We need a walking toy robot for children from three years. It stands on the gift shelf in green and black, switched off, in a window box that has to hold it in whatever step it was last stopped.

Switched on, it walks straight ahead over hard indoor floors, legs and arms swinging, with flashing lights and sounds. Between walks the child poses shoulders, elbows and head, and uses one hand to pick up small things. The other hand carries a toy blaster. There is no steering and no remote control.

Children will hold a leg while it walks, and will pull at everything. That must neither ruin the toy nor make it hot. A parent changes the cells with a household tool. Whatever closes the cells in must stay with its cover, because a loose fastener is a small part.

| Target | Limit |
|---|---|
| Yearly volume | 100,000 |
| Cost to make, packed, without cells | 7 euros at most |
| Height × width × depth, arms hanging, stopped in any step | 280 × 190 × 140 mm at most |
| Mass with cells | 500 g at most |
| Supply | 4.5 V from three AA cells, each up to 14.5 × 50.5 mm |
| Walking speed, fresh cells, level hard floor | 40 mm/s at least |
| Walking time on one set of alkaline cells | 3 h at least |
| Slope on which it must not tip over | 10° |
| Force on any part a child can grip, in any direction | 90 N, nothing breaks |
| Leg held while switched on | no damage, nothing hot to touch |
| Load held by the gripping hand | 10 g |

# The design

**What the brief asks of the mechanism**

The robot weighs about 440 g, or 4.3 N, so each foot carries 2.2 N. At a tyre grip of 0.8 a foot can push with 1.7 N before it slips. The hard load is the child: 90 N at a foot or a hand is over fifty times the walking force. The drive must therefore let go, and the limbs need stops.

**1. Walk without lifting a foot**

A true step moves the weight over one foot. With feet 58 mm apart that is 29 mm to each side, needs a second motion, and leaves one foot to stand on a 10° slope. Driven wheels under stiff legs are simpler, but nothing walks. I rock the legs in opposition and put one-way wheels in the soles. The advancing foot rolls and the other locks and pushes. All four wheels stay down.

**2. Stroke set by the box**

The hip is 100 mm above the ankle, and the crank pin works in a slot 25 mm above the hip. A throw of 3.5 mm swings the leg asin(3.5/25) = 8° and gives 2 × 3.5 × 100/25 = 28 mm of stroke. Twice the throw would spread the 96 mm feet to about 152 mm, outside the 140 mm box.

**3. Soles kept level by a link**

A foot fixed to its leg would tilt 8° and lift one wheel by 45 × sin 8° = 6 mm. A link parallel to the leg, 11 mm further forward, keeps the sole level. The 45 mm wheelbase is there for the slope.

**4. Ratchets in the wheels**

Each 14 mm wheel has 12 ratchet teeth, and its axle floats 0.8 mm in slots. Pushing back shifts the wheel forward under a fixed tooth. A tooth is π × 14/12 = 3.7 mm at the tread, so I count 4 mm of each stroke as lost. A crank turn then gives 2 × (28 − 4) = 48 mm.

**5. One motor for legs and arms**

The cost aim rules out a second motor. The top of each leg bar forks round a pin on an arm lever, 21 mm below the shoulder, and swings the arm about 15.5° against its own leg.

The motor is a stock 130 can. Four spur stages (9:30, 9:30, 10:30, 10:32) give 107:1, so 6,800 rpm becomes 64 rpm, or 51 mm/s. Three stages would need 43-tooth wheels, 22 mm across against 17 mm, in a chest that also holds motor and cells.

- Needed at the crank, with its pin at the lowest point: 1.7 N × (3.5 × 100/21.5 = 16 mm) = 28 mN m, plus friction.
- Given: 1 mN m × 107 × 0.87⁴ = 61 mN m, at 0.35 A in the motor.

**6. A clutch for held legs**

A foot forced with 90 N can put 90 × 16 = 1,440 mN m on the crankshaft. That is 180 N on an output tooth, which would strip. The output gear therefore rides on six 45° dogs under an 8.6 N spring, estimated to slip at 85 to 105 mN m. At the end of its swing a leg can't turn its crank. There, ribs in the torso stop the bar at 8.1°, just past the 8.05° that the crank asks for.

**7. Legs with a skeleton**

Thin shells can't carry a leg, so a bar of glass-filled nylon runs from shoulder lever to ankle, flat in the torso's slot and a channel below the hip. It turns on a hardened 4 mm steel pin that crosses the gearbox. The ABS shells only clothe it.

**8. Joints that hold a pose**

- Shoulder: a sprung lever clicks over crossed ridges, with the arm hanging or level. It has no stop, so a pulled arm clicks on round. 90 N at the blaster's muzzle is 14.4 N m; on a 2.6 × 2.9 mm lug at 7 mm radius that would be 270 MPa, and ABS ribs against it would crush at about 20 N. Only wires to a lamp in the blaster would need a stop, so the blaster has no lamp.
- Elbow: rubber rings squeezed by a fifth.
- Neck: a foam washer squeezed by a third.
- Claw: a 2.9 N spring, 5 mm above the pivot, gives 2.9 × 5/28 = 0.5 N at the tip. With friction of 0.3 on two faces it holds 0.3 N; 10 g needs 0.1 N.

**9. Cells in the back, one board below**

Cells in the feet would lower the weight, but their wires would flex at every step. Three cells lie across the back, where the 88 mm chest has the width. The plus contacts sit 0.8 mm behind the lining, so a reversed cell makes no contact at its minus end. The door's screw opens with a household screwdriver and is captive.

One board carries switch, resettable fuse, sound chip and motor stage. Five pairs of 30 AWG wire end in keyed plugs: cells, motor, speaker and the lamps in chest and visor. The visor's pair passes the hollow neck. The chip ends each run after two minutes, which limits the heat of a jammed motor.

**Making 100,000 a year**

- Shells: injection-moulded ABS, walls mostly 1.2 mm for mass and cost. Torso, head and limbs part on their middle planes, the feet at the sole. Most outer faces have at least 1° of draft; notches where the mould's halves meet lean 3°.
- Chest cover and visor: tinted PC, so that the lamps shine through.
- Gears, clutch, bushes, cranks, pegs, levers and ratchet wheels: moulded acetal, which slides well on steel and ABS. All bearings are plain.
- Leg bars: moulded PA6-GF30. Tyres: moulded TPE.
- Crankshaft, hip, link and ankle pins: cold-headed steel.
- Contacts: stamped steel, nickel plated. Springs: coiled wire.
- Shins, sight and barrel: ABS sprayed silver.
- Bought: motor, speaker, switch, connectors, LEDs, dowels, O-rings, clips, washers and 41 screws.

**Assembly**

1. Load the gearbox tray from one side, grease teeth, pins, bushes and dogs, and close the lid. Press on both cranks with their flats in one plane, then the cross pins.
2. Pin bar and link to each foot, lay in the wheels, screw on the sole. Lay on the thigh's front half and close the shin round it and the bar.
3. Hang the legs on the gearbox, clip them, and close the thighs.
4. Build the hands, close the forearms on them, and close the upper arms on elbows and shoulder pegs. Clip a lever and its spring on each peg.
5. Lay the torso's back, with contacts, speaker and board fitted, in a nest. From above add arms, chassis and head, then the last three plugs.
6. Close the front with six screws from behind. Fit cells and door.

For service, the same six screws open the torso; gearbox and legs lift out as one unit after two more screws and three plugs.

**Check against the brief**

| Target | Verdict |
|---|---|
| Volume | Not shown. The processes suit 100,000; cavities and cycle times must be worked out |
| Cost | Not shown: must be costed against 7 euros before release. One motor, plain bearings, thin walls and stock bought parts serve it |
| Size | Met: 250 high, 170 wide, about 125 deep at full stride, within 280 × 190 × 140 mm |
| Mass | Met by estimate: 440 g of 500 g |
| Supply | Met: three AA cells, 4.5 V. Up to 14.5 × 50.5 mm, they fit the 14.9 mm pitch and the 55 mm between contacts |
| Speed | Met by calculation: 48 mm × 64/60 = 51 mm/s, against 40. Walking straight isn't shown: each foot pushes 29 mm off the middle, and the drift must be worked out |
| Walking time | To be tested: about 1.8 Ah / 0.3 A = 6 h |
| 10° slope | To be tested. Midway between the wheels, the centre of mass may lie up to 22.5/tan 10° = 128 mm high; its place in each step must be worked out first |
| 90 N | Missed, see below |
| Held leg | To be tested. The slip torque relies on grease; dry, the clutch may hold until the motor stalls; then its spring must be softer. The heat of repeated runs is still to be calculated |
| 10 g | Met by calculation: 0.3 N held, 0.1 N needed |

The 90 N target fails in at least three places. Elbow stops, hip stops, claw jaw and cemented trim are still to be worked out and pulled, and so are the shoulders sideways, where no click gives way.

- **Foot, sideways.** The hip pin bends at about 900 MPa × 6.3 mm³ = 5.7 N m, which is 46 N at the floor. The bar is estimated to break near 70 N. A 5 mm pin would need a larger hub and a stronger bar, and would still bend at 46 × (5/4)³ = 90 N, with nothing to spare. The pin must be 6 mm, good for 46 × (6/4)³ = 155 N, and hub and bar must be worked out afresh for more than 90 N, at some cost in width and mass.
- **Cell door.** Pulled at a lower corner, one hook carries about 120 N, or some 110 MPa in its arm. ABS yields near 40 MPa. The hooks, and the lips that they catch under, must be made thicker and wider, worked out to stay well below that; the back may grow deeper for it. So must the 1.2 mm door itself, which a pull at its corner would bend at 3 × 90/1.2² = 190 MPa.
- **Elbow, sideways.** 90 N at the muzzle, 121 mm below, is 10.9 N m, or about 630 N on each hollow ABS trunnion, 17 mm apart. That is 40 MPa in shear, where ABS yields near 23. The trunnions must become steel, and the fork be worked out to match.

I chose the first for a slim leg and the second for a flat door, but a broken piece can choke a small child and a torn door bares the cells. All three must be changed before the first mouldings are pulled. The blaster also passes the ankle cap closely, so arm sag needs checking on the same samples; if they touch, the blaster must move outward.

To the buyer: the model that follows still has the weak hips, elbows and cell door. I can't release it for sale until all are changed and every part that a child can grip has held 90 N in any direction.

design.py (build123d, millimetres) builds the pieces and their assembly, and ends with product, the parts list, where each made piece names the folder of its shop programs. Its other words: bodies: what moves as one, the first standing still; joins: how the copies of a body hold; joints: a tree, each at 0 in the pose drawn; stops: copies that meet at the end of a range; loops: pins that close a linkage; couples: gears, screws, belts and cables; followers: pushed along until they touch; rolls: how it runs on the floor; springs: their two ends; cables: drawn only; order: each copy with the way it comes from, and how far; show: about six seconds of the product at work; along: threaded on before the wire is fixed; yearly: how many are made in a year; spec: the ratings, loads, sizes and flows of such a product; drives: what moves each axis; tools: tool points with their payload. Part 1 of 4:

FILE: design.py
"""Walking toy robot: one motor rocks two legs on one-way wheels, and the legs rock the arms."""

import math
from bisect import bisect
from functools import cache
from itertools import accumulate

from build123d import *


# Shells are drawn about their limb's middle plane, at their height above the floor. Outlines are corners (u, v, radius).
XY, XZ, YZ = Plane.XY, Plane.XZ, Plane.YZ
FRONT, REAR = 1, -1  # sides of XZ
OUTER, INNER = 1, -1  # sides of YZ, on a left limb
SIDES = (1, -1)  # the robot's left, then its right
WALL = 1.2
TRIM_WALL, LENS_WALL = 1.3, 1.4
GROOVE, KNEE_GROOVE, KNEE_WALL = 0.35, 0.7, 1.7  # depth of moulded lines
DRAFT = 1
RIB_DRAFT = 0.6
SHUT_OFF = 3  # lean of the notches in which a mould's halves shut on each other
INSIDE_R = WALL / 2  # of the corners between walls
TRIM_GAP = 0.15  # between a shell and the trim on it
BEAD = 0.3  # raised rims of the trim
TIGHT, HEX_TIGHT = 0.05, 0.08  # press fits, on the diameter and across flats
PIN_TIGHT = 0.03  # all that thin ABS bears; such pins are knurled, or shut in between blind holes
PLAY, GEAR_PLAY = 0.15, 0.1  # running fits on steel pins, on the diameter; the gears' bores are held to 0.03
LEAD_IN = 0.4  # chamfers of bores and pins
GLUE_GAP = 0.08  # round the pegs of the trim, for solvent cement
# Over a long way one round seat and one slot locate a moulding, and its other seats stand free
SPIGOT_PLAY, FREE_PLAY, SLOT_ROOM = 0.12, 0.4, 0.5
GATE_ROOM = 0.6  # before a gate, whose vestige stands up to 0.5 proud
FAR = 45  # further than any shell is deep

# Thread-forming screws and their bosses
LARGE = dict(d=2.6, length=8, head=4.9, pilot=2.05, boss=5.5, spigot=4.4)
SMALL = dict(d=2.2, length=6.5, head=4.2, pilot=1.7, boss=4.6, spigot=3.7)
SCREW_SEAT = 2.6  # from the seam to the head
PEG_D, LED_SEAT = 2.5, 3.1

# Axes
LEG_X, ARM_X = 29, 65
HIP_Z, ANKLE_Z, SHOULDER_Z, ELBOW_Z = 122, 22, 182, 143
CRANK_Z, THROW = 147, 3.5
LINK_Y, LINK_DROP = -11, 5  # the levelling link's pins, from hip and ankle
LEVER_L = 21
NECK_TURN, ELBOW_BEND, JAW_OPEN = 45, 90, 30
TILT = math.asin(THROW / (CRANK_Z - HIP_Z))  # the cranks set the swing of legs and arms
LEG_SWING = math.ceil(10 * math.degrees(TILT)) / 10
ARM_SWING = math.ceil(10 * math.degrees(math.asin((SHOULDER_Z - HIP_Z) / LEVER_L * math.sin(TILT)) - TILT)) / 10

# Torso; rows are (z, half width, front depth, rear depth, fullness)
CHEST = [
    (156, 35, 27, 20, 2.6), (160, 40.5, 31.5, 23, 2.6), (168, 43.6, 36, 26, 2.6), (178, 44, 38.5, 27, 2.6), (187, 43.6, 37, 27, 2.6),
    (193, 41, 32.5, 26, 2.6), (197.5, 35, 25, 24, 2.6), (200.5, 26, 16, 21, 2.6),
]
BELLY = [
    (123, 15.5, 20, 20, 2.8), (129.5, 25, 25, 24.5, 2.8), (134, 31, 27.3, 26, 2.8), (138, 33.2, 28.5, 26, 2.8), (148, 33.8, 30, 26, 2.8),
    (164, 33.8, 29, 21, 2.8),
]
PELVIS = [(18.4, 136, 3), (18.4, 106.5, 12), (13.8, 91.5, 7)]
PELVIS_DEPTH = 25
PELVIS_PLATE = [(13.5, 119, 1), (13.5, 101.5, 4), (0.4, 99.5, 0), (0.4, 119, 0)]
TORSO_SCREWS = [(s * x, z) for x, z in ((33.2, 192), (35.5, 166), (7, 96.2)) for s in (1, -1)]
TORSO_WINDOWS = [(-21, 21, 177.5, 187), (-4.2, 4.2, 131, 154), (8, 19, 138, 160), (-19, -8, 138, 160)]  # behind the trim
HIP_STOP_Z, HIP_STOP_T, SLOT_GAP, SLOT_REACH = (151.5, 157), 1.8, 0.5, 7.6  # stops and slots for the leg bars
COLLAR = [(21.4, 206, 0), (21, 198, 9), (15, 192, 14), (6, 189.2, 22)]
COLLAR_PEGS = [(9, 194.5), (-9, 194.5)]
COVER = [
    (0, 188.8, 0), (13, 188.8, 10), (24, 194, 1), (34, 188.5, 3), (35.5, 178, 3), (30, 166, 3), (20.5, 166.5, 1), (11.5, 175.6, 16),
    (0, 175.6, 0),
]
COVER_PEGS = [(26, 182), (-26, 182)]
COVER_FACET, COVER_RIVET = [(20.5, 189.6), (29.5, 188.2), (22.5, 180.2)], (26, 170.4)
ARMOUR_BODY = [
    (133, -32.6, 32.6, 27.8, 2.8), (138, -33.4, 33.4, 28.7, 2.8), (148, -34, 34, 30.3, 2.8), (156, -34.6, 34.6, 32.6, 2.8),
    (167, -40, 40, 36.6, 2.7), (178, -44, 44, 38.8, 2.6),
]
ARMOUR = [(11.5, 175, 17), (21.5, 160, 3), (26, 155.6, 5), (42, 155.6, 0), (42, 136.4, 0), (15, 135.6, 0)]
ARMOUR_PEGS = [(23, 147), (-23, 147), (0, 166)]
TRIM_PEGS = COLLAR_PEGS + COVER_PEGS + ARMOUR_PEGS
# Each peg that sits in a slot, and the one that locates its trim
TRIM_SLOTS = {COVER_PEGS[1]: COVER_PEGS[0], ARMOUR_PEGS[0]: ARMOUR_PEGS[2], ARMOUR_PEGS[1]: ARMOUR_PEGS[2]}
ARMOUR_STUDS = [(30.3, 151), (30, 142.4)]
ARMOUR_LINE = [(19.6, 154.6), (22.8, 149.5), (20.6, 145), (22.6, 139.6)]
FRAME = [(10.8, 156.8, 1), (16.8, 136.3, 1), (9.2, 120.5, 1.5), (0, 117.6, 6)]
WINDOW = [(9.3, 154.6, 0.6), (14.2, 136.6, 0.6), (8.4, 125.3, 0.6)]
FRAME_TILT, FRAME_OUT = 5, 36  # the seven-sided frame leans under
COLLAR_BACK, COVER_BACK, ARMOUR_BACK, FRAME_BACK, CREST_BACK = 9.8, 16, 4, 26.1, 1  # how far each trim ends before the seam
CHEST_LAMP_Z, CHEST_LAMP_Y = 183, 34
NECK_D, NECK_BORE, NECK_FLANGE, NECK_LUG = 14, 10, 18, (3, 11.8)
NECK_LOW, NECK_TOP = 198.2, 200.7
NECK_RING_BORE, NECK_RING_T, NECK_RING_GAP = 13.5, 2, 1.35  # a foam washer, squeezed by a third
NECK_FLANGE_Z = NECK_LOW - NECK_RING_GAP

# Cell bay for three AA cells (IEC R6, 14.5 x 50.5)
PACK = [(21, 209, 4), (27, 200, 0), (30.5, 198.5, 2), (30.5, 148.6, 2.5)]
PACK_FRONT, BACK_Y, BAY_FLOOR = 24, 32, 15
DECK_RISE = 2  # degrees, from the neck to the pack's front
BAY_HALF, BAY_LOW, BAY_TOP = 28.5, 150.5, 198.3
CELL_D, CELL_L, CELL_PITCH, CELL_LOW = 14.3, 50.3, 14.9, 159.6
CELL_Y = BAY_FLOOR + CELL_D / 2 + 0.05
CELL_Z = [CELL_LOW + k * CELL_PITCH for k in range(3)]
PLATE_T, PLATE_W, PLATE_H, DIMPLE = 0.4, 12, 16.5, 1.1
DIMPLE_D, TAG_HOLE, BARB = 3.7, ((-3.9, 0), 1.2), 0.3  # the barbs bite into the ends of their slots
NIB_D, NIB, NIB_AT = 2.1, 0.45, 2.4  # wedges each plate in its slot
DOOR_TABS, TAB_W, DOOR_SCREW_Z = (-14, 14), 8, 203.5
DOOR_SCREW = dict(LARGE, length=11, thread=4.5, neck=1.9)  # captive: behind the door its neck carries a washer that the thread can't pass again
KEEPER, DOOR_BOSS, DOOR_POCKET = (5, 1.85, 0.5), 3.2, 2.1  # the washer's outside, bore and thickness; room for the thread to back out
DOOR_SEAT = BACK_Y + WALL + DOOR_BOSS

# Board, switch and speaker
BOARD = [(19, 7, 1), (19, -7, 1), (13.5, -7, 1), (13.5, -35.5, 1)]  # about the switch; its tongue reaches under the gearbox
BOARD_Y, BOARD_T, SWITCH_Z = 13.8, 1.2, 140
BOARD_HOLES, BOARD_HOLE_D, SWITCH_HOLE_D = [(15.8, 1), (-15.8, 1)], 2.4, 1.6
BOARD_RESTS = [(12.3, 105.6), (-12.3, 105.6)]  # bear the push on the plugs
WIRE_D, PLUG_PITCH, PLUG_HOLE_D = 0.7, 1.25, 0.6  # keyed wire-to-board connectors of 1.25 pitch
SOCKET_W, SOCKET_H, SOCKET_END, SOCKET_WALL, PLUG_H = 3.2, 4.2, 1.5, 0.5, 5.7
PLUG_ROWS = 112.6, 107.3  # the upper row is plugged before the gearbox goes in, the lower one from the open front
PLUGS = {  # x, z and ways
    "Cells": (-6, PLUG_ROWS[0], 3), "Motor": (-8.5, PLUG_ROWS[1], 3), "Speaker": (5, PLUG_ROWS[0], 2),
    "Visor": (8.4, PLUG_ROWS[1], 2), "Chest": (3.1, PLUG_ROWS[1], 2),
}
PLUG_PINS = {name: [(x + (k - (ways - 1) / 2) * PLUG_PITCH, z) for k in range(ways)] for name, (x, z, ways) in PLUGS.items()}
SWITCH_L, SWITCH_W, SWITCH_H, SWITCH_TRAVEL, SWITCH_LEVER, SWITCH_PITCH = 12.7, 6.9, 8, 4, (4, 3, 4), 4.7
SPEAKER_D = 28  # outside diameter
SPEAKER_H = 5  # depth over all
SPEAKER_RIM = 2  # width of the gasket on the rim
SPEAKER_RIM_H = 0.6  # gasket thickness
SPEAKER_TRAY = 2.6  # basket depth, rim to floor
SPEAKER_FLOOR = 22  # diameter of the basket's floor
SPEAKER_CUP = 13.5  # magnet cup diameter
SPEAKER_VENT = 2.2  # vents in the floor
SPEAKER_Y, SPEAKER_Z = PELVIS_DEPTH - WALL - 1, 115.5
SOUND_HOLE_D, SOUND_RINGS = 2.4, [(0, 1), (3.6, 6), (7, 12), (10.4, 18)]  # radius and count

# Head; rows as for the torso
HELMET = [
    (202.8, 19, 16, 16.5, 2.6), (207, 20.3, 18, 18.5, 2.6), (220, 19.6, 19.5, 20, 2.6), (230, 17.6, 21, 19.5, 2.8),
    (238, 14.6, 19.5, 17, 3), (243, 11.6, 15, 13, 3), (246.5, 8, 8, 8, 3),
]
VISOR_HALF, VISOR_LOW, VISOR_TOP, VISOR_BACK, VISOR_OUT = 12.5, 219, 227.6, 11.5, 23
VISOR_Z, VISOR_LAMP_Y = (VISOR_LOW + VISOR_TOP) / 2, 16.8  # its lamp
CREST = [
    (0, 249.6, 0), (2.6, 249.6, 0.5), (3.8, 247, 0.3), (5.4, 248.8, 0.4), (9, 248.4, 1), (10.2, 243, 1), (6.8, 234.3, 0.6), (3, 234.3, 0.5),
    (2.3, 238.3, 0.4), (0, 238.3, 0),
]
CREST_SIDE = [(-24.8, 232, 0), (-20.8, 243, 6), (-11.5, 250.4, 5), (0, 250.4, 0), (0, 232, 0)]
CREST_PEGS = [(4.6, 240.3), (-4.6, 240.3)]
HELMET_SCREWS = [(0, 233.5), (0, 211)]

# Upper arm; rows are (z, inner x, outer x, depth, fullness)
POD = [
    (162, -16.5, 12.5, 13, 2.8), (166, -20, 15.5, 16.5, 2.8), (176, -20.4, 17, 18.5, 2.8), (188, -20.4, 17, 18.5, 2.8),
    (192.5, -19.6, 15.8, 17.2, 2.8), (199, -14.4, 12.6, 13.8, 2.3),
]
POD_CAP = [(194, -14.4, 12.6, 13.6, 2), (202.2, -12.4, 10.6, 11.4, 2)]
FORK = [
    (134.4, -12, 12, 2.5, 5), (135.6, -12.2, 12.2, 4.8, 5), (138.5, -12.4, 12.4, 7.4, 5), (143, -12.4, 12.4, 8.6, 5),
    (153, -12.4, 12.4, 9.2, 5), (167, -12.4, 12.4, 11.5, 5),
]
FORK_GAP, FORK_ROOF = 5.8, 153.4
SHIELD = [(11.6, 185, 8.5), (11.6, 162.4, 11)]
VENTS = [(1.9, 0), (4.7, 4), (7.3, 0), (4.7, -4)], [(0, 1.9), (3.3, 6.4), (0, 7.4), (-3.3, 6.4)]  # beside and above the cross
VENT_Z, RIVETS = 173.3, [(4, 189.3), (-4, 189.3), (0, 185.6)]
ARM_SCREWS = [(3, 191.5), (4.5, 160.5)]
TRUNNION_D, RING_CORD, RING_SEAT = 5, 1.5, 7.4  # the rings are squeezed by a fifth
TRUNNION_END, TRUNNION_BORE = FORK_GAP + 3.9, 2.2
JOURNAL_D, JOURNAL_FLANGE, JOURNAL_X = 14, 16.6, (41.7, 44.3)
WING_T, WING_REACH = 3.2, 11  # key the peg to the arm across the seam, so that torque doesn't wedge the halves apart
DETENT_X, DETENT_H, SPIGOT_X, SPIGOT_END, SPIGOT_D, SPRING_POCKET = 34, 0.5, 24, 19.2, 5.2, 3
JOURNAL_PLAY, SPIGOT_REST_X = 0.2, (19.8, 21.2)  # the peg runs at both ends, 24.5 apart, and tilts 0.4 degrees
WASHER, CLIP = (10, 5.3, 1), (9, 4, 0.7)  # outside, bore and thickness of ISO 7089 M5 and DIN 6799 4
PAD_Z = 169.5, 191  # where an arm that is pushed inward or outward bears on the torso
PEG_SHANK, PEG_TAIL, PEG_FLANGE_X, PEG_END = 10.8, 10, ARM_X + POD[2][1] + 4, 56

# Forearm and hands; rows are (z, front y, rear y, half width, fullness)
FOREARM = [
    (78.2, -12, 12, 14.2, 3.5), (90, -13.8, 13.8, 15.8, 3.5), (103, -15, 15, 17, 3.5), (120, -14.6, 14.6, 16.6, 3.5),
    (128, -12.6, 12.6, 14.8, 3.5), (133, -10.4, 10.4, 13, 3.5),
]
LUG = [(-10.3, 129, 0), (-10.3, 137, 0.4), (-7.6, 151, 7), (3.5, 151, 1), (6, 153.3, 0.3), (7.6, 153.3, 0.3), (7.6, 129, 0)]
LUG_HALF = 5.5
FOREARM_SCREWS = [(5, 121), (5, 91)]
WRIST_Z, WRIST_NECK, WRIST_FLANGE = 78, (8, 5), (10, 7)
PALM = [(-13.3, WRIST_Z, 1.5), (18, WRIST_Z, 1.5), (18.6, 63, 2), (-12.4, 62.4, 2)]
FIXED_JAW = [
    (-11.8, 66, 0.5), (-12.4, 57, 7), (-6, 46, 10), (0.6, 41, 2), (4, 41, 0.5), (4, 46.9, 0.5), (-2, 52.5, 10), (-6, 62, 0.5),
    (-6, 66, 0.5),
]
JAW = [
    (4.05, 46.9, 0.5), (4.05, 41, 0.5), (7.6, 41, 3), (15.4, 50.5, 12), (18.4, 62, 0.5), (13.6, 68.5, 2), (8.2, 67, 1), (12.4, 62, 1),
    (9.4, 52.6, 10),
]
JAW_PIVOT, JAW_HALF, PALM_HALF = (10.5, 69), 4, 9
BUTTON_Z, BUTTON_D, JAW_TAIL, JAW_SPRING_X = 74, 3.6, 1.5, -0.6
BUTTON_FLANGE_X, BUTTON_FLANGE_T, BUTTON_TIP = 16.3, 1.2, 2
BUTTON_TRAVEL = round(
    (BUTTON_Z - BUTTON_TIP / 2 - JAW_PIVOT[1]) * math.tan(math.radians(JAW_OPEN)) + JAW_TAIL - JAW_TAIL / math.cos(math.radians(JAW_OPEN)),
    1,
)
CLAW_SCREWS = [(-6.8, 69.5)]
FIST = [(-20.5, WRIST_Z, 2), (11, WRIST_Z, 3), (12, 65, 5), (6, 59.5, 5), (-20.5, 59.5, 2)]
GUN = [(-32, 95, 3), (-17, 95, 2), (-17, 74, 2), (-11.5, 69, 3), (-11.5, 41, 1.5), (-32, 41, 1.5)]
GUN_SCREWS = [(1.5, 68.5), (-19.5, 51)]
BARREL_Y, BARREL_TOP, MUZZLE_Z, BARREL_SEAT = -21.7, 40.8, 22, 18
MUZZLE_BORE = 3.1, 2.6  # diameter and length
SIGHT = [(7.3, 92, 7), (7.3, 73, 0.8), (3.8, 73, 0.3), (3.8, 55, 1.5)]
SIGHT_BACK = 29

# Leg
THIGH = [
    (82.5, -8, 12.5, 15.8, 3.5), (90, -9, 14, 18.3, 3.5), (100, -9.5, 15, 21, 3.5), (112, -9.6, 15.4, 22.5, 3.5),
    (120.5, -9.5, 15.3, 21.4, 3.5), (124.6, -7.4, 15, 19.5, 3.4), (127.8, -2.2, 14.5, 16.5, 3.2), (130.8, 5.5, 13, 11.5, 2.8),
]
THIGH_SCREWS = [(8, 92), (8, 107)]
KNEE = [
    (56, -25.5, -8, 13.3, 8), (61.5, -32, -8, 14.2, 7), (70, -34, -9, 15.8, 6), (82, -34.2, -16.6, 14.6, 6), (92, -33, -19.8, 13.2, 5),
    (100, -30.8, -22, 12.2, 4.5), (103.3, -29, -22.6, 9, 3.5),
]
SHIN = [
    (24.5, -36, 19.5, 16, 12), (31, -31.5, 20, 15.4, 12), (38, -27, 20.5, 14.3, 11), (48, -24, 21.5, 12.6, 10), (58, -23.5, 21.5, 14.2, 7),
    (70, -24, 20, 17, 5), (82.2, -23, 15.5, 15.2, 5),
]
ANKLE_GUARD = [(-17, 38, 6), (-16, 21, 6), (-9, 12, 6), (6, 12, 6), (15, 22, 6), (14, 38, 6)]
SHIN_HEM = [(30, 31.8, 0), (17, 31.8, 1), (15.5, 27.6, 1), (-27, 27.6, 4), (-31, 26.2, 4), (-45, 26.2, 0)]
GUARD_X, ANKLE_CAP, CALF, CALF_BLEND = 17.8, (-2.5, 20), (0, 47), 0.8
KNEE_GROOVES = [84, 80.4, 72, 68, 64.2]
SHIN_SCREWS = [(-26.3, 91), (-19.5, 38), (12.5, 70)]  # from the inner side
BAR_X, BAR_T, BAR_W, BAR_END_W, BAR_TOP, BAR_PEGS = 4.4, 2.8, 11, 9, 165, (36, 74)
HUB_D, HUB_END, ANKLE_HUB_D, EYE_D, LINK_W, LINK_SWAY = 7.6, 18.8, 6.9, 6.4, 4, 1
BAR_WIDE, BAR_WEB, BAR_FLANGE, BAR_KNEE_X = (112, 128), 1.2, 1.6, 3  # below the hip the bar is a channel
BAR_SIDE = [(BAR_X, HIP_Z + HUB_D / 2), (BAR_X, BAR_WIDE[0]), (BAR_KNEE_X, 88), (BAR_KNEE_X, BAR_PEGS[1]), (BAR_T - BAR_X, 28)]
HIP_PIN_D, HIP_PIN_L, HIP_COLLAR, HIP_CLIP = 4, 71, (HUB_D, 1.2), (7, 3.2, 0.6)  # DIN 6799 3.2
HIP_BOSS_X, HIP_CLIP_X = HUB_END - 0.2, LEG_X + BAR_X + 0.1  # each leg lies between a boss of the gearbox and a clip
LINK_PIN_D, LINK_PIN_L, LINK_COLLAR, PIN_KNURL = 2.5, 60, (4.5, 0.9), 2.8
ANKLE_PIN_D, ANKLE_PIN_L, LEVER_PIN_D, CRANK_PIN_D = 2.5, 14, 3.5, 4

# Foot
SOLE_Z, BASE_TOP = 1.5, 8.2
SOLE_T = 1  # it only shuts the foot
SOLE_GATE_FLAT = 0.5  # off its heel, so that the gate's vestige clears the foot
FOOT = [(17, -56.5, 7), (23, -50, 8), (23, 34, 4), (18, 39, 4)]
# The heel rises into the shin on an arc about the ankle: the hem runs 1 from it, and stays 12 above the deck behind
HEEL = [(7.4, 28, 2), (11.7, 39.3, 3.6), (19.75, 29.4, 20), (20.3, 16.9, 1.5), (34.6, 16.5, 6), (37.6, 0, 0)]
INSTEP_SIDE = [(-54.6, 0, 0), (-53.8, 14, 6), (-48, 23.5, 13), (-37, 27.4, 20), *HEEL]
INSTEP_FRONT, INSTEP_EDGE = [(11.3, 41, 0), (17.4, -1, 0)], 3.4
INSTEP_GROOVE = [(-36.3, 33, 0), (-36, 20.6, 0.4), (-29, 20.6, 0.6), (-20, 33, 0)]  # clears the shin's hem
WHEEL_D, WHEEL_W, WHEEL_Y, WHEEL_FLOAT, AXLE_D, AXLE_L = 14, 8, (-18, 27), 0.8, 2, 14
RATCHET_D, RATCHET_TEETH, RATCHET_W, DRUM_D, TYRE_STRETCH = 12.8, 12, 2.4, 10, 0.6
CHEEK_X, CHEEK_T, CHEEK_SPANS = BAR_X + 0.2, 1.3, [(-26.5, 3.6), (20, 45)]  # ribs in the foot that carry pins and axles
AXLE_Z, ANKLE_HEAD = WHEEL_D / 2, (4, 1.2)
SOLE_SCREWS, SOLE_SEAT = [(0, -42), (0, 12)], 5.4
SOLE_RESTS = [(18.6, 24, y, y + 1) for y in (-30, -6, 18)] + [(8, 9, -58, -53.6), (8, 9, 36, 41)]  # ribs in the foot's rim

# Gearbox
MODULE, SHIFT = 0.5, 0.3
BACKLASH = [0.05, 0.1, 0.1, 0.1]  # added to each centre distance
STAGES = [(9, 30), (9, 30), (10, 30), (10, 32)]  # pinion and wheel, from the motor
STAGE_ANGLES = [90, 0, 0, 45]  # from each wheel to its pinion, forward of upright
GEAR_W, GEAR_L, GEAR_STEP, FIRST_GEAR_X, GEAR_PIN_D, GEAR_PIN_L = 2.5, 6, 3, 12.9, 2, 24
BOX_HALF, BOX_SEAM, SHAFT_AF, SHAFT_L, BUSH_D, BUSH_X, CRANK_X = 15.3, 4, 3, 45, 6, (12.7, 17), 24.1
CRANK_D, CRANK_FLAT, BUSH_PLAY = 12, 5, 0.04
GEAR_PIN_PLAY, CROSS_PIN_PLAY = 0.05, 0.25  # in the lid
BOX = [
    (6, 112, 7), (-16, 112, 4), (-19.5, 152, 8), (-27.2, 162, 4), (-27.2, 186.8, 4), (-9, 186.8, 3), (-4, 190.3, 3), (5.8, 190.3, 5),
    (5.8, 168, 3), (10.8, 163, 3), (10.8, 140, 5), (7.2, 134, 5),
]
BOX_NOTCHES, BOX_WINDOW = [(-25, -15.3, 122, 148), (-7, -1.5, 108, 114.5)], (-13.5, -5, 122, 133.5)
BOX_SCREWS = [(1.3, 185.8), (-12, 139), (0.3, 131)]
EAR_X, EAR_Z, EAR_Y = 19, 159.5, (6, 7.6)
MOTOR_D, MOTOR_FLATS, MOTOR_L, MOTOR_TAB = 20.1, 15.1, 25, 6.6  # 130 can
MOTOR_BOSS, MOTOR_BOSS_H, MOTOR_SEAT = 6.1, 1.6, 6.2  # both of its bearing bosses are centred
CLUTCH_DOGS, CLUTCH_D, CLUTCH_LIFT, PINION_W = 6, 11, 0.5, 4.5

SHAFTS = [(0, CRANK_Z)]  # (y, z) of motor, three gear pins and crankshaft
for (pinion, wheel), angle, backlash in zip(STAGES[::-1], STAGE_ANGLES[::-1], BACKLASH[::-1]):
    centres = MODULE * (pinion + wheel) / 2 + backlash
    SHAFTS.insert(0, (SHAFTS[0][0] - centres * math.sin(math.radians(angle)), SHAFTS[0][1] + centres * math.cos(math.radians(angle))))
GEAR_X = [FIRST_GEAR_X - k * GEAR_STEP for k in range(4)]  # each wheel's face toward the lid
CLUTCH_X, OUTPUT_HUB_X = GEAR_X[3] - GEAR_W - CLUTCH_LIFT, GEAR_X[2] + 0.2
CLUTCH_TRAVEL = round(GEAR_X[2] - 2 * GEAR_W - CLUTCH_X, 1)  # until the output gear meets the third gear
GEAR_PIN_X = BOX_HALF + 1.2 - GEAR_PIN_L
HIP_PINS = [(0, HIP_Z), (LINK_Y, HIP_Z - LINK_DROP)]
ANKLE_PINS = [(0, ANKLE_Z), (LINK_Y, ANKLE_Z - LINK_DROP)]
LEVER_X = LEG_X - BAR_X + BAR_T + 0.6
FRAME_PLANE = Plane(
    (0, -FRAME_OUT, 146), x_dir=(1, 0, 0),
    z_dir=(0, -math.cos(math.radians(FRAME_TILT)), -math.sin(math.radians(FRAME_TILT))),
)
FRAME_PLANE = Plane(FRAME_PLANE.from_local_coords((0, -146, 0)), x_dir=(1, 0, 0), z_dir=FRAME_PLANE.z_dir)


# ---------------------------------------------------------------- outlines and solids with draft


def tan(degrees):
    return math.tan(math.radians(degrees))


def both(half):
    """A symmetric outline from its right half; corners on the middle line without a radius are dropped."""
    half = [c for c in half if c[0] or c[2]]
    return half + [(-u, v, r) for u, v, r in half[::-1] if u]


def rect(u0, u1, v0, v1, r=0):
    return [(u0, v0, r), (u1, v0, r), (u1, v1, r), (u0, v1, r)]


def bends(corners):
    """Each corner with the directions to its neighbours, and 1 if it is convex, else -1."""
    points = [Vector(u, v) for u, v, _ in corners]
    turn = sum(a.cross(b).Z for a, b in zip(points, points[1:] + points[:1]))
    for k, p in enumerate(points):
        a, b = points[k - 1] - p, points[(k + 1) % len(points)] - p
        yield p, a, b, math.copysign(1, b.cross(a).Z * turn)


def shrunk(corners, by):
    """The outline moved inward."""
    out = []
    for (p, a, b, convex), (_, _, r) in zip(bends(corners), corners):
        q = p + (a.normalized() + b.normalized()).normalized() * (convex * by / math.sin(math.radians(a.get_angle(b) / 2)))
        out.append((q.X, q.Y, r and max(r - convex * by, min(r, 0.3))))
    return out


def outline(plane, corners, height=0):
    """The outline as a wire, that far above the plane."""
    found = list(bends(corners))
    wanted = [r / tan(a.get_angle(b) / 2) for (_, a, b, _), (_, _, r) in zip(found, corners)]
    arcs = []
    for k, (p, a, b, _) in enumerate(found):
        fits = min(1, *(0.98 * side.length / max(wanted[k] + wanted[n % len(found)], 1e-9) for side, n in ((a, k - 1), (b, k + 1))))
        reach, half = wanted[k] * fits, math.radians(a.get_angle(b) / 2)
        middle = p + (a.normalized() + b.normalized()).normalized() * (reach * (1 - math.sin(half)) / math.cos(half))
        arcs.append([plane.from_local_coords((q.X, q.Y, height)) for q in (p + a.normalized() * reach, middle, p + b.normalized() * reach)])
    edges = []
    for arc, following, reach in zip(arcs, arcs[1:] + arcs[:1], wanted):
        edges += [Edge.make_three_point_arc(*arc)] if reach else []
        edges.append(Edge.make_line(arc[2], following[0]))
    return Wire(edges)


def wedge(plane, base, start, top, end):
    """Straight faces from one outline to another."""
    return Solid.make_loft([outline(plane, base, start), outline(plane, top, end)], ruled=True)


def prism(plane, corners, start, end, draft=DRAFT):
    """An outline raised from start to end, narrowing by the draft."""
    if not draft:
        return Solid.extrude(Face(outline(plane, corners, start)), plane.z_dir * (end - start))
    return wedge(plane, corners, start, shrunk(corners, abs(end - start) * tan(draft)), end)


def rib(plane, u0, u1, v0, v1, tip, root, draft=RIB_DRAFT):
    """A rib, pocket or notch that has these sizes at its tip and widens toward its root."""
    return prism(plane, rect(u0, u1, v0, v1), tip, root, -draft)


def post(plane, at, d, tip, root, draft=RIB_DRAFT):
    """A boss or hole that is d across at its tip and widens toward its root."""
    seat = Plane(plane.from_local_coords((*at, tip)), x_dir=plane.x_dir, z_dir=plane.z_dir * math.copysign(1, root - tip))
    long = abs(root - tip)
    return Solid.make_cone(d / 2, d / 2 + long * tan(draft), long, seat) if draft else Solid.make_cylinder(d / 2, long, seat)


def slotted(plane, at, d, toward, start, end):
    """A hole that is d wide, and longer on the line toward the round hole that it is paired with."""
    angle = math.degrees(math.atan2(toward[1] - at[1], toward[0] - at[0]))
    with BuildSketch(plane.offset(start), mode=Mode.PRIVATE) as slot:
        with Locations(at):
            SlotCenterToCenter(SLOT_ROOM, d, rotation=angle)
    return Solid.extrude(slot.sketch.face(), plane.z_dir * (end - start))


def turned(plane, at, profile):
    """A profile of (radius, height) turned about the plane's normal through at."""
    points = [plane.from_local_coords((at[0], at[1] + r, h)) for r, h in profile]
    return Solid.revolve(Face(Wire.make_polygon(points)), 360, Axis(plane.from_local_coords((*at, 0)), plane.z_dir))


def stud(plane, at, d, root, tip):
    """A round-headed stud."""
    way, r = math.copysign(1, tip - root), d / 2
    spot = lambda radius, h: plane.from_local_coords((at[0], at[1] + radius, h))
    neck = tip - way * r * 0.84
    shank = Wire.make_polygon(
        [spot(r / 5, tip), spot(0, tip), spot(0, root), spot(r + abs(neck - root) * tan(2), root), spot(r, neck)],
        close=False,
    )
    head = Edge.make_three_point_arc(spot(r, neck), spot(r * 0.74, tip - way * r * 0.26), spot(r / 5, tip))
    return Solid.revolve(Face(Wire([*shank.edges(), head])), 360, Axis(spot(0, 0), plane.z_dir))


def pillow(plane, corners, height, edge, side, inset=0):
    """An outline raised from the seam, with draft and a rounded edge. With inset: the same, that much smaller."""
    corners, height, edge = shrunk(corners, inset), height - inset, max(edge - inset, 0.5)
    shoulder = shrunk(corners, (height - edge) * tan(DRAFT))
    wall = wedge(plane, corners, -side * 0.3 * (inset > 0), shoulder, side * (height - edge))
    rings = []
    for angle in (6, 26, 46, 66, 86):
        by = edge * (math.cos(math.radians(6)) - math.cos(math.radians(angle)))
        ring = [
            (u, v, r * r / (r + by) if r and convex > 0 else r)
            for (u, v, _), (_, _, r), (*_, convex) in zip(shrunk(shoulder, by), shoulder, bends(shoulder))
        ]
        rise = (math.sin(math.radians(angle)) - math.sin(math.radians(6))) / (math.sin(math.radians(86)) - math.sin(math.radians(6)))
        rings.append(outline(plane, ring, side * (height - edge + edge * rise)))
    crown = Solid.make_loft(rings)
    seam = plane.from_local_coords((0, 0, side * (height - edge)))
    return Solid(Shell([
        f for f in wall.faces() + crown.faces() if any(abs((Vector(v) - seam).dot(plane.z_dir)) > 1e-4 for v in f.vertices())
    ])).fix()


def row_at(rows, v):
    """The row at v, on curves that pass through the given rows and never overshoot them."""
    k = min(max(bisect([r[0] for r in rows], v) - 1, 0), len(rows) - 2)
    rate = lambda i, c: (rows[i + 1][c] - rows[i][c]) / (rows[i + 1][0] - rows[i][0])

    def slope(i, c):
        p, q = rate(max(i - 1, 0), c), rate(min(i, len(rows) - 2), c)
        return 2 * p * q / (p + q) if p * q > 0 else 0

    h = rows[k + 1][0] - rows[k][0]
    t = (v - rows[k][0]) / h
    return [
        (1 + 2 * t) * (1 - t) ** 2 * rows[k][c] + t * (1 - t) ** 2 * h * slope(k, c) + t * t * (3 - 2 * t) * rows[k + 1][c] + t * t * (t - 1) * h * slope(k + 1, c)
        for c in range(1, 5)
    ]


def depth_at(rows, u, v):
    """How far a sculpted body stands out from its seam."""
    u0, u1, depth, n = row_at(rows, v)
    return depth * (1 - abs((2 * u - u0 - u1) / (u1 - u0)) ** n) ** (1 / n)


def hull(plane, rows, side, inset=0):
    """Half a sculpted body, lofted through rows (v, u0, u1, depth, fullness), with draft on its flanks and ends."""
    low, top = rows[0][0], rows[-1][0]
    fine = []
    for k in range(81):
        v = low + inset + (top - low - 2 * inset) * k / 80
        near = [min(max(v + abs(inset) * j / 8, low), top) for j in range(-8, 9)]
        near = [(row_at(rows, w), math.copysign(math.sqrt(max(inset**2 - (0.9 * (w - v)) ** 2, 0)), inset)) for w in near]
        least = min if inset > 0 else max
        fine.append((
            v, -least(-r[0] - d for r, d in near), least(r[1] - d for r, d in near), least(r[2] - d for r, d in near), near[8][0][3],
        ))
    run = [0, *accumulate(math.hypot(b[0] - a[0], b[1] - a[1], b[2] - a[2]) for a, b in zip(fine, fine[1:]))]
    count, steps, sections = min(2 * len(rows) + 1, 15), 28 if max(r[4] for r in rows) > 5 else 16, []
    for k in range(count):
        v, u0, u1, depth, n = along(fine, run, run[-1] * k / (count - 1))
        shear, base = tan(DRAFT) * (1 - 2 * k / (count - 1)), -0.3 * (inset > 0)
        half, lean = (u1 - u0) / 2, tan(2) * depth
        spot = lambda u, w: plane.from_local_coords(((u0 + u1) / 2 + u, v + shear * w, side * w))
        arch = [(math.cos(math.pi * j / 200), math.sin(math.pi * j / 200) ** (2 / n) if 0 < j < 200 else 0) for j in range(201)]
        arch = [((half - lean * s) * math.copysign(abs(c) ** (2 / n), c), base + (depth - base) * s) for c, s in arch]
        way = [0, *accumulate(math.dist(a, b) for a, b in zip(arch, arch[1:]))]
        points = [spot(*along(arch, way, way[-1] * j / steps)) for j in range(steps + 1)]
        ends = [(spot(-lean, s * depth) - spot(0, 0)).normalized() * (way[-1] / steps) for s in (1, -1)]
        sections.append(Wire([
            Edge.make_spline(points, ends, parameters=list(range(steps + 1)), scale=False),
            Edge.make_line(points[-1], points[0]),
        ]))
    return Solid.make_loft(sections)


def along(items, run, s):
    """The item that lies at s along the run."""
    k = min(bisect(run, s) - 1, len(run) - 2)
    return [a + (b - a) * (s - run[k]) / (run[k + 1] - run[k]) for a, b in zip(items[k], items[k + 1])]


def half_rows(rows, side):
    """Rows of a symmetric body, for its front or its rear half."""
    return [(z, -half, half, front if side == FRONT else rear, n) for z, half, front, rear, n in rows]


def screw_posts(plane, spots, size, side, wells):
    """The bosses of one half, or the wells of the other."""
    return [post(plane, at, size["head"] + 2.4 if wells else size["boss"], -side, side * FAR) for at in spots]


def screw_spigots(plane, spots, size, side):
    """Tips of the bosses, which locate the other half."""
    return [post(plane, at, size["spigot"], -side, side * 0.5, 0) for at in spots]


def screw_pilots(plane, spots, size, side, depth):
    """Tapered holes, which have the pilot's size half way along the thread."""
    return [post(plane, at, size["pilot"] - 2 * (depth - 3) * tan(RIB_DRAFT), side * depth, -side * 2) for at in spots]


def screw_wells(plane, spots, size, side, play=SPIGOT_PLAY):
    """Seat for the spigot, clearance hole, and well for the head."""
    seat, hole, well = (size["spigot"] + play) / 2, size["d"] / 2 + 0.15, size["head"] / 2 + 0.2
    profile = [
        (0, -1), (seat, -1), (seat, 1), (hole, 1), (hole, SCREW_SEAT), (well, SCREW_SEAT), (well + FAR * tan(RIB_DRAFT), FAR), (0, FAR),
    ]
    return [turned(plane, at, [(r, side * h) for r, h in profile]) for at in spots]


def hexagon(across_flats, u=0, v=0):
    r = across_flats / math.sqrt(3)
    return [(u + r * math.sin(k * math.pi / 3), v + r * math.cos(k * math.pi / 3), 0) for k in range(6)]


def stroke(points, width):
    """The outline of a narrow line through the points."""
    points = [Vector(*p) for p in points]
    across = [(b - a).normalized().rotate(Axis.Z, 90) for a, b in zip(points, points[1:])]
    mitres = [(a + b) / (1 + a.dot(b)) for a, b in zip(across[:1] + across, across + across[-1:])]
    left, right = ([p + m * (s * width / 2) for p, m in zip(points, mitres)] for s in SIDES)
    return [(p.X, p.Y, 0) for p in left + right[::-1]]


def lead_in(plane, at, d, mouth, way, size=LEAD_IN):
    """The chamfer at the mouth of a bore that runs in along the way, 1 or -1."""
    r, outside, inside = d / 2, mouth - way * 0.1, mouth + way * (size + 0.1)
    return turned(plane, at, [(0, outside), (r + size + 0.1, outside), (r - 0.1, inside), (0, inside)])


def blended(shape, edges, radius=INSIDE_R):
    """Each solid of the shape, with those of the edges rounded that are its own."""
    owned = [(solid, [e for e in solid.edges() if e in edges]) for solid in shape.solids()]
    return Compound([solid.fillet(radius, own) if own else solid for solid, own in owned])


def beyond(plane, side, edges):
    """The edges that lie on that side of the plane."""
    return [e for e in edges if side * plane.to_local_coords(e @ 0.5).Z > 0]


def rounded(plane, side, hollow, radius=INSIDE_R):
    """The hollow, with the sharp corners rounded that the walls round it make on that side of the plane."""
    solid, sharp = hollow.solid(), []
    for edge in beyond(plane, side, solid.edges()):
        normals = [face.normal_at(edge @ 0.5) for face in solid.faces() if edge in face.edges()]
        across = normals[0] - normals[-1]
        if across.length > 0.65 and not solid.is_inside(edge @ 0.5 + across * 0.05):
            sharp.append(edge)
    return blended(solid, sharp, radius)


def ribbed(plane, side, hollow, *groups):
    """The hollow less each group of ribs or bosses in turn, with their roots rounded on that side of the plane."""
    for ribs in groups:
        rest = Compound(hollow.cut(*ribs).solids())
        hollow = blended(rest, beyond(plane, side, new_edges(hollow, *ribs, combined=rest)))
    return hollow


def merged(body, *parts, radius=INSIDE_R):
    """The body and the parts as one, with the corner between them rounded."""
    whole = body.fuse(*parts)
    return blended(whole, new_edges(body, *parts, combined=whole), radius)


def other_hand(piece):
    with BuildPart() as mirrored:
        add(piece.mirror(YZ))
    return mirrored.part


# ---------------------------------------------------------------- torso


@cache
def chest_form(side, inset=0):
    return hull(XZ, half_rows(CHEST, side), side, inset)


@cache
def torso_form(side, inset=0):
    return chest_form(side, inset).fuse(
        hull(XZ, half_rows(BELLY, side), side, inset),
        pillow(XZ, both(PELVIS), PELVIS_DEPTH, 6 if side == FRONT else 2.5, side, inset),
    )


def torso_depth(u, v):
    return depth_at(half_rows(CHEST if v > 160 else BELLY, FRONT), u, v)


def torso_collars(side):
    """Flat-faced rings round the shoulder pegs."""
    outer = JOURNAL_X[1]
    rings = [
        turned(YZ, (0, SHOULDER_Z), [(0, s * 38), (10, s * 38), (10, s * (outer - 0.1)), (7, s * outer), (0, s * outer)]) for s in SIDES
    ]
    return [ring & prism(XZ, rect(-60, 60, 160, 220), 0, side * FAR, 0) for ring in rings]


def torso_lands(side):
    """Flat lands inside the wall, on which the flanges of neck and shoulder pegs run; the pegs' middle bearings; ties from wall to boss."""
    shoulders = [rib(XZ, s * JOURNAL_X[0], s * 50, SHOULDER_Z - 9, SHOULDER_Z + 9, -side, side * FAR) for s in SIDES]
    bearings = [rib(XZ, s * (DETENT_X + 0.4), s * (DETENT_X + 1.8), SHOULDER_Z - 8, 199, -side, side * FAR) for s in SIDES]
    ties = [rib(XZ, s * 36.5, s * 50, PAD_Z[0] - 2, PAD_Z[0] - 0.2, -side, side * FAR) for s in SIDES]
    return [rib(XZ, -NECK_FLANGE / 2 - 0.5, NECK_FLANGE / 2 + 0.5, NECK_LOW, 203, -side, side * FAR)], shoulders, bearings, ties


def hip_stops(side):
    """Ribs that each leg bar meets at the end of its swing, before a forced leg bears on its crank."""
    middle, half = LEG_X - BAR_X + BAR_T / 2, HIP_STOP_T / 2
    rocked = prism(YZ, shrunk(bar_outline(), -0.02), -FAR, FAR, 0).rotate(Axis((0, *HIP_PINS[0]), (side, 0, 0)), LEG_SWING)
    root = side * (FAR if side == FRONT else BAY_FLOOR - 0.5)
    return [rib(XZ, s * (middle - half), s * (middle + half), *HIP_STOP_Z, side * SLOT_REACH, root).cut(rocked) for s in SIDES]


def spigot_rests():
    """Forks that carry the inner ends of the shoulder pegs, so that the arms don't sag toward the legs."""
    half, tip = (SPIGOT_D + PLAY) / 2, -SPIGOT_D / 2 - 0.2
    mouth = both([(half + 1.2, tip - 0.2, 0), (half + 0.02, tip + 1.2, 0), (half - 0.02, half, half - 0.1)])
    slot = prism(YZ, [(y, SHOULDER_Z + z, r) for z, y, r in mouth], -FAR, FAR, 0)
    inner, outer = SPIGOT_REST_X
    return [rib(XZ, s * inner, s * outer, SHOULDER_Z - 5.6, SHOULDER_Z + 5.6, -tip, 0.5 - BAY_FLOOR).cut(slot) for s in SIDES]


def torso_notches(side):
    """Ways through the seam for neck, shoulder pegs, leg bars and hip pins."""
    cuts = [post(XY, (0, 0), NECK_D + 0.25, NECK_LOW - 1, NECK_TOP + 1, 0), post(YZ, HIP_PINS[0], HUB_D + PLAY, -21, 21, 0)]
    squeeze = NECK_RING_T - NECK_RING_GAP  # ramps lead the foam washer under its land
    ramp = [(side * 0.2, NECK_LOW - 0.1, 0), (side * 0.2, NECK_LOW + squeeze + 0.1, 0), (-side * 2.2, NECK_LOW - 0.1, 0)]
    cuts += [lead_in(XY, (0, 0), NECK_D + 0.25, NECK_LOW, 1, squeeze), prism(YZ, ramp, -NECK_FLANGE / 2 - 1, NECK_FLANGE / 2 + 1, 0)]
    for s in SIDES:
        cuts.append(post(YZ, (0, SHOULDER_Z), PEG_SHANK + 0.25, s * (DETENT_X - 1), s * (DETENT_X + 3), 0))
        bore, recess, start = (JOURNAL_D + JOURNAL_PLAY) / 2, JOURNAL_FLANGE / 2 + 0.2, JOURNAL_X[0] - 2.2
        cuts.append(turned(
            YZ, (0, SHOULDER_Z),
            [
                (0, s * (start - 0.1)), (recess, s * start), (recess, s * (JOURNAL_X[0] - 0.05)), (bore, s * (JOURNAL_X[0] + 0.02)),
                (bore, s * 46), (0, s * 46),
            ],
        ))
        cuts.append(rib(XZ, s * (LEG_X - BAR_X - SLOT_GAP), s * (LEG_X - BAR_X + BAR_T + SLOT_GAP), 126, 137, side * SLOT_REACH, -side, SHUT_OFF))
    if side == FRONT:
        z, half = HIP_PINS[1][1], (LINK_PIN_D + PLAY) / 2
        cuts.append(prism(
            YZ,
            [
                (1, z - half - 0.7, 0), (1, z + half + 1.6, 0), (-4, z + half + 0.45, 0), (LINK_Y - half, z + half, half - 0.1),
                (LINK_Y - half, z - half, half - 0.1),
            ],
            -21, 21, 0,
        ))
    return cuts


@cache
def make_torso_front():
    inside = screw_posts(XZ, TORSO_SCREWS, LARGE, FRONT, False) + [
        post(XZ, at, PEG_D + 2.4 + SLOT_ROOM * (at in TRIM_SLOTS), torso_depth(*at) - 4.6, FAR) for at in TRIM_PEGS
    ]
    inside += [rib(XZ, u - 2.2, u + 2.2, 88, v, 0.5, FAR) for u, v in TORSO_SCREWS[-2:]]  # join the lowest bosses to the wall
    neck_land, shoulder_lands, bearings, ties = torso_lands(FRONT)
    inside += hip_stops(FRONT) + neck_land + shoulder_lands
    hollow = ribbed(XZ, FRONT, torso_form(FRONT, WALL), ties, bearings)
    panel_back = prism(FRAME_PLANE, rect(-20, 20, 110, 170), -2 * TRIM_WALL - 0.05, 10, 0)
    with BuildPart() as shell:
        add(torso_form(FRONT))
        add([prism(XZ, [(s * u, v, r) for u, v, r in PELVIS_PLATE], 19, PELVIS_DEPTH + 0.9, 3) for s in SIDES])  # plates on the pelvis
        add(pillow(XZ, rect(-3, 3, 85.5, 92, 1.2), 3, 0.8, FRONT))  # tab under the pelvis
        # ribs behind the belly panel
        add([prism(XZ, rect(u - 0.8, u + 0.8, 130, 152), 24, FRAME_OUT).cut(panel_back) for u in (6, -6)])
        add(torso_collars(FRONT))
        add(hollow.cut(*inside), mode=Mode.SUBTRACT)
        add(screw_spigots(XZ, TORSO_SCREWS, LARGE, FRONT))
        add(torso_notches(FRONT), mode=Mode.SUBTRACT)
        add(screw_pilots(XZ, TORSO_SCREWS, LARGE, FRONT, 16), mode=Mode.SUBTRACT)
        # holes for the trim's pegs
        add([post(XZ, at, PEG_D + GLUE_GAP, torso_depth(*at) - 6, FAR, 0) for at in TRIM_PEGS if at not in TRIM_SLOTS], mode=Mode.SUBTRACT)
        add([slotted(XZ, at, PEG_D + GLUE_GAP, first, torso_depth(*at) - 6, FAR) for at, first in TRIM_SLOTS.items()], mode=Mode.SUBTRACT)
        add([prism(XZ, rect(*window, 2), 18, FAR, 0) for window in TORSO_WINDOWS], mode=Mode.SUBTRACT)
    return shell.part


def plate_slots():
    """Each contact plate: its end of the bay, and the cells that it touches."""
    return [(-1, CELL_Z[:1]), (1, CELL_Z[2:]), (1, CELL_Z[:2]), (-1, CELL_Z[1:])]


def bay_hollows():
    """All that is sunk into the back: the bay, the slots of its contact plates, and the pocket round the door's screw."""
    lining = BAY_HALF - 2.3
    bay = rib(XZ, -lining, lining, BAY_LOW, BAY_TOP, -BAY_FLOOR, -FAR)
    dividers = [
        prism(
            YZ,
            [(BAY_FLOOR - 1, z - 2, 0), (BAY_FLOOR - 1, z + 2, 0), (BAY_FLOOR + 3, z + 0.5, 0), (BAY_FLOOR + 3, z - 0.5, 0)],
            -BAY_HALF, BAY_HALF, 0,
        )
        for z in (CELL_Z[0] + CELL_PITCH / 2, CELL_Z[1] + CELL_PITCH / 2)
    ]
    dividers += [rib(XZ, s * 14.4, s * 15.6, CELL_Z[2] + CELL_D / 2 + 0.45, BAY_TOP + 1, -CELL_Y - 3, 1 - BAY_FLOOR) for s in SIDES]  # over the top cell
    hollows = [rounded(XZ.offset(-BACK_Y), FRONT, bay.cut(*dividers))]
    for end, cells in plate_slots():
        hollows.append(rib(XZ, end * (BAY_HALF - 0.75), end * BAY_HALF, cells[0] - PLATE_W / 2, cells[-1] + PLATE_W / 2, -BAY_FLOOR, -FAR))
        hollows += [rib(XZ, end * (lining - 1), end * (BAY_HALF - 0.4), z - 3.8, z + 3.8, 3 - CELL_Y, -FAR) for z in cells]
    pocket = prism(XZ, both([(19.3, 206.8, 2), (24, 199.6, 0.8)]), -BACK_Y - 1, -PACK_FRONT - WALL)
    return hollows + [rounded(XZ.offset(-BACK_Y), FRONT, pocket).cut(post(XZ, (0, DOOR_SCREW_Z), 8.4, -BACK_Y - 2, -PACK_FRONT))]


def deck_height(y, rise=DECK_RISE):
    return CHEST[-1][0] + (y + 1) * tan(rise)


def neck_deck():
    """The step in the back pack that clears the head, with a flatter seat for the neck's flange."""
    step = lambda rise: [(-1, deck_height(-1), 0), (PACK_FRONT, deck_height(PACK_FRONT, rise), 0.6), (PACK_FRONT, 215, 0), (-1, 215, 0)]
    seat = prism(YZ, step(0.9), -NECK_FLANGE, NECK_FLANGE, 0) & post(XY, (0, 0), NECK_FLANGE + 0.8, NECK_LOW, NECK_TOP + 1, 0)
    return prism(YZ, step(DECK_RISE), -FAR, FAR, 0).fuse(seat)

def door_catches():
    """Windows through the bay's floor, under the two lips that hold the door; their tops and sides lean."""
    root, tip, half = WALL + 1 - BAY_FLOOR, WALL - BACK_Y, TAB_W / 2 + 0.1
    lean = (root - tip) * tan(SHUT_OFF)
    return [
        wedge(
            XZ, rect(u - half - lean, u + half + lean, BAY_LOW - 0.4, BAY_LOW + 1.6 + lean), root,
            rect(u - half, u + half, BAY_LOW - 0.2, BAY_LOW + 1.6), tip,
        )
        for u in DOOR_TABS
    ]


@cache
def make_torso_rear():
    stop = NECK_LUG[0] * math.cos(math.radians(NECK_TURN)) + NECK_LUG[1] * math.sin(math.radians(NECK_TURN))
    board_posts = [(u, SWITCH_Z + v) for u, v in BOARD_HOLES]
    wells, (neck_land, shoulder_lands, bearings, ties) = screw_posts(XZ, TORSO_SCREWS, LARGE, REAR, True), torso_lands(REAR)
    bay = rib(XZ, -BAY_HALF - WALL, BAY_HALF + WALL, BAY_LOW - WALL - 0.3, 203, WALL - BAY_FLOOR, -FAR)  # its walls
    stands = [post(XZ, at, SMALL["boss"], -BOARD_Y - BOARD_T, -FAR) for at in board_posts] + hip_stops(REAR)
    stands += [post(XZ, (s * EAR_X, EAR_Z), SMALL["boss"], -EAR_Y[1], -BAY_FLOOR) for s in SIDES]  # posts for the gearbox
    stands += [  # hold the switch against the thumb
        rib(XZ, s * (SWITCH_L / 2 + 0.2), s * (SWITCH_L / 2 + 0.2 + WALL), SWITCH_Z - 3, SWITCH_Z + 3, -BOARD_Y - 7, -FAR) for s in SIDES
    ]
    hollow = ribbed(XZ, REAR, torso_form(REAR, WALL), [bay], stands, bearings, [tie.fuse(well) for tie, well in zip(ties, wells[2:4])])
    inside = wells[:2] + wells[4:] + neck_land + shoulder_lands + [post(XZ, at, 2.6, -BOARD_Y - BOARD_T, -FAR) for at in BOARD_RESTS]
    inside += [rib(XZ, s * (stop + 0.05), s * (stop + 1.3), NECK_FLANGE_Z - 2, 203, -4, -BAY_FLOOR) for s in SIDES]  # neck stops
    inside.append(turned(  # seat of the speaker
        XZ, (0, SPEAKER_Z),
        [
            (SPEAKER_D / 2 - SPEAKER_RIM, -SPEAKER_Y), (SPEAKER_D / 2 + 0.1, -SPEAKER_Y), (SPEAKER_D / 2 + 0.15, 1.5 - SPEAKER_Y),
            (SPEAKER_D / 2 + 1.1, 1.5 - SPEAKER_Y), (SPEAKER_D / 2 + 1.3, -FAR), (SPEAKER_D / 2 - SPEAKER_RIM - 0.3, -FAR),
        ],
    ))
    lever_x, lever_z, _ = SWITCH_LEVER
    with BuildPart() as shell:
        add(merged(torso_form(REAR), pillow(XZ, both(PACK), BACK_Y, 0.8, REAR).cut(neck_deck())))  # back and its pack
        add(torso_collars(REAR))
        add(hollow.cut(*inside), mode=Mode.SUBTRACT)
        add(spigot_rests())
        fillet(shell.edges(Select.NEW), INSIDE_R)
        add(bay_hollows(), mode=Mode.SUBTRACT)
        # lips for the door
        add([prism(XZ, rect(u - TAB_W / 2, u + TAB_W / 2, BAY_LOW - 0.6, BAY_LOW + 1.5), WALL - BACK_Y, -BACK_Y, 0) for u in DOOR_TABS])
        add(torso_notches(REAR) + door_catches(), mode=Mode.SUBTRACT)
        first, *free, far = TORSO_SCREWS
        add(screw_wells(XZ, [first, far], LARGE, REAR) + screw_wells(XZ, free, LARGE, REAR, FREE_PLAY), mode=Mode.SUBTRACT)
        add(slotted(XZ, far, LARGE["spigot"] + SPIGOT_PLAY, first, 1, -1), mode=Mode.SUBTRACT)
        holes = [post(XZ, at, SMALL["pilot"], -BOARD_Y - BOARD_T - 6, -BOARD_Y, 0) for at in board_posts]
        holes += [post(XZ, (s * EAR_X, EAR_Z), SMALL["pilot"], -EAR_Y[1] - 6, 1 - EAR_Y[1], 0) for s in SIDES]
        holes += [  # for the solder tags
            prism(
                XZ,
                rect(end * (BAY_HALF - 0.73), end * (BAY_HALF - 0.02), cells[0] - 1.8, cells[0] + 1.8),
                WALL + 1 - BAY_FLOOR, -BAY_FLOOR - 0.5, 0,
            )
            for end, cells in plate_slots()[:2]
        ]
        holes.append(prism(  # for the switch
            XZ,
            rect(
                -(lever_x + SWITCH_TRAVEL + 1) / 2, (lever_x + SWITCH_TRAVEL + 1) / 2, SWITCH_Z - lever_z / 2 - 0.5,
                SWITCH_Z + lever_z / 2 + 0.5, 0.5,
            ),
            -SPEAKER_Y, -FAR, 0,
        ))
        holes.append(turned(  # for the door's screw and its keeper
            XZ, (0, DOOR_SCREW_Z),
            [
                (0, -PACK_FRONT - 0.8), (LARGE["pilot"] / 2, -PACK_FRONT - 0.8), (LARGE["pilot"] / 2, DOOR_POCKET - BACK_Y),
                (3, DOOR_POCKET - BACK_Y), (3.2, -FAR), (0, -FAR),
            ],
        ))
        add(holes, mode=Mode.SUBTRACT)
        with BuildSketch(XZ.offset(-SPEAKER_Y)):
            with Locations((0, SPEAKER_Z)):
                for radius, count in SOUND_RINGS:
                    with PolarLocations(radius, count):
                        Circle(SOUND_HOLE_D / 2)
        extrude(amount=-FAR, mode=Mode.SUBTRACT)
    return shell.part


def door_boss_hollow(grow=0):
    return post(XZ, (0, DOOR_SCREW_Z), KEEPER[0] + 0.4 + 2 * grow, WALL - DOOR_SEAT - grow, 1 - BACK_Y, DRAFT)


@cache
def make_cell_door():
    edge = shrunk(both(PACK), 1.3)
    with BuildPart() as door:
        add(prism(XZ, edge, -BACK_Y, -BACK_Y - WALL, 2))
        add([prism(XZ, rect(u - TAB_W / 2, u + TAB_W / 2, 148, BAY_LOW + 1.8), 1 - BACK_Y, -FAR, 0) for u in DOOR_TABS], mode=Mode.SUBTRACT)
        hook = [
            (BACK_Y + 0.5, BAY_LOW + 1.8, 0), (BACK_Y - WALL - 0.1, BAY_LOW + 1.7, 0), (BACK_Y - WALL - 0.2, BAY_LOW + 0.1, 0),
            (BACK_Y - 3, BAY_LOW + 0.1, 0), (BACK_Y - 3, BAY_LOW + 3, 0), (BACK_Y + 0.5, BAY_LOW + 3.1, 0),
        ]
        add([prism(YZ, hook, u - TAB_W / 2 + 0.3, u + TAB_W / 2 - 0.3, 0) for u in DOOR_TABS])  # hooks
        # keep the cells down
        add([rib(XZ, u - 0.5, u + 0.5, CELL_Z[0] - 3, CELL_Z[2] + 3, -CELL_Y - CELL_D / 2 - 0.3, -BACK_Y - 0.5) for u in (-18, 0, 18)])
        add(post(XZ, (0, DOOR_SCREW_Z), KEEPER[0] + 0.4 + 2 * WALL, -DOOR_SEAT, -BACK_Y - 0.5, DRAFT))  # boss of the captive screw
        add([door_boss_hollow(), post(XZ, (0, DOOR_SCREW_Z), LARGE["d"] + 0.3, 1 - BACK_Y, -FAR, 0)], mode=Mode.SUBTRACT)
        # thumb grip
        add([prism(XZ, rect(-10, 10, z, z + 1.2, 0.5), GROOVE - BACK_Y - WALL, -FAR, 0) for z in (189, 191.5, 194)], mode=Mode.SUBTRACT)
    return door.part


def trim_pegs(spots):
    return [post(XZ, at, PEG_D, torso_depth(*at) - 4, FAR, 0) for at in spots]


@cache
def make_collar():
    with BuildPart() as collar:
        add(chest_form(FRONT, -TRIM_GAP - TRIM_WALL - BEAD) & prism(XZ, both(COLLAR), COLLAR_BACK, FAR))
        # leaves a raised rim
        add(prism(XZ, shrunk(both(COLLAR), 1), COLLAR_BACK - 1, FAR).cut(chest_form(FRONT, 0.3 - TRIM_GAP - TRIM_WALL)), mode=Mode.SUBTRACT)
        add(chest_form(FRONT, -TRIM_GAP).cut(*trim_pegs(COLLAR_PEGS)), mode=Mode.SUBTRACT)  # lies on the chest
    return collar.part


def lamp_socket(plane, at, mouth, root):
    """A socket for a 3 mm LED, and its bore."""
    return post(plane, at, 5.2, mouth, root), post(
        plane, at, LED_SEAT, mouth + math.copysign(4.3, root - mouth), mouth - math.copysign(1, root - mouth), 0,
    )


@cache
def make_chest_cover():
    socket, bore = lamp_socket(XZ, (0, CHEST_LAMP_Z), CHEST_LAMP_Y, FAR)
    lines = [rect(-38, 38, 178.5, 179.4), rect(-5.5, 5.5, 181.2, 183.2, 0.9)]
    lines += [[(s * 8, 185.1, 0), (s * 23.5, 186.1, 0), (s * 23.5, 187, 0), (s * 8, 186, 0)] for s in SIDES]
    lines += [stroke([(s * u, v) for u, v in COVER_FACET], 0.9) for s in SIDES]
    rivets = [stud(XZ, (s * COVER_RIVET[0], COVER_RIVET[1]), 2, 26, torso_depth(*COVER_RIVET) + LENS_WALL + 1.3) for s in SIDES]
    with BuildPart() as cover:
        add(chest_form(FRONT, -TRIM_GAP - LENS_WALL) & prism(XZ, both(COVER), COVER_BACK, FAR))
        add(  # moulded lines
            Compound([prism(XZ, line, 20, FAR, 0) for line in lines]).cut(chest_form(FRONT, GROOVE - TRIM_GAP - LENS_WALL)),
            mode=Mode.SUBTRACT,
        )
        add(rivets)
        add(chest_form(FRONT, -TRIM_GAP).cut(socket, *trim_pegs(COVER_PEGS)), mode=Mode.SUBTRACT)
        add(bore, mode=Mode.SUBTRACT)
    return cover.part


@cache
def armour_form(inset):
    return hull(XZ, ARMOUR_BODY, FRONT, inset)


def frame_form(inset=0):
    return prism(FRAME_PLANE, shrunk(both(FRAME), inset), -inset, -16, -FRAME_TILT - 3)
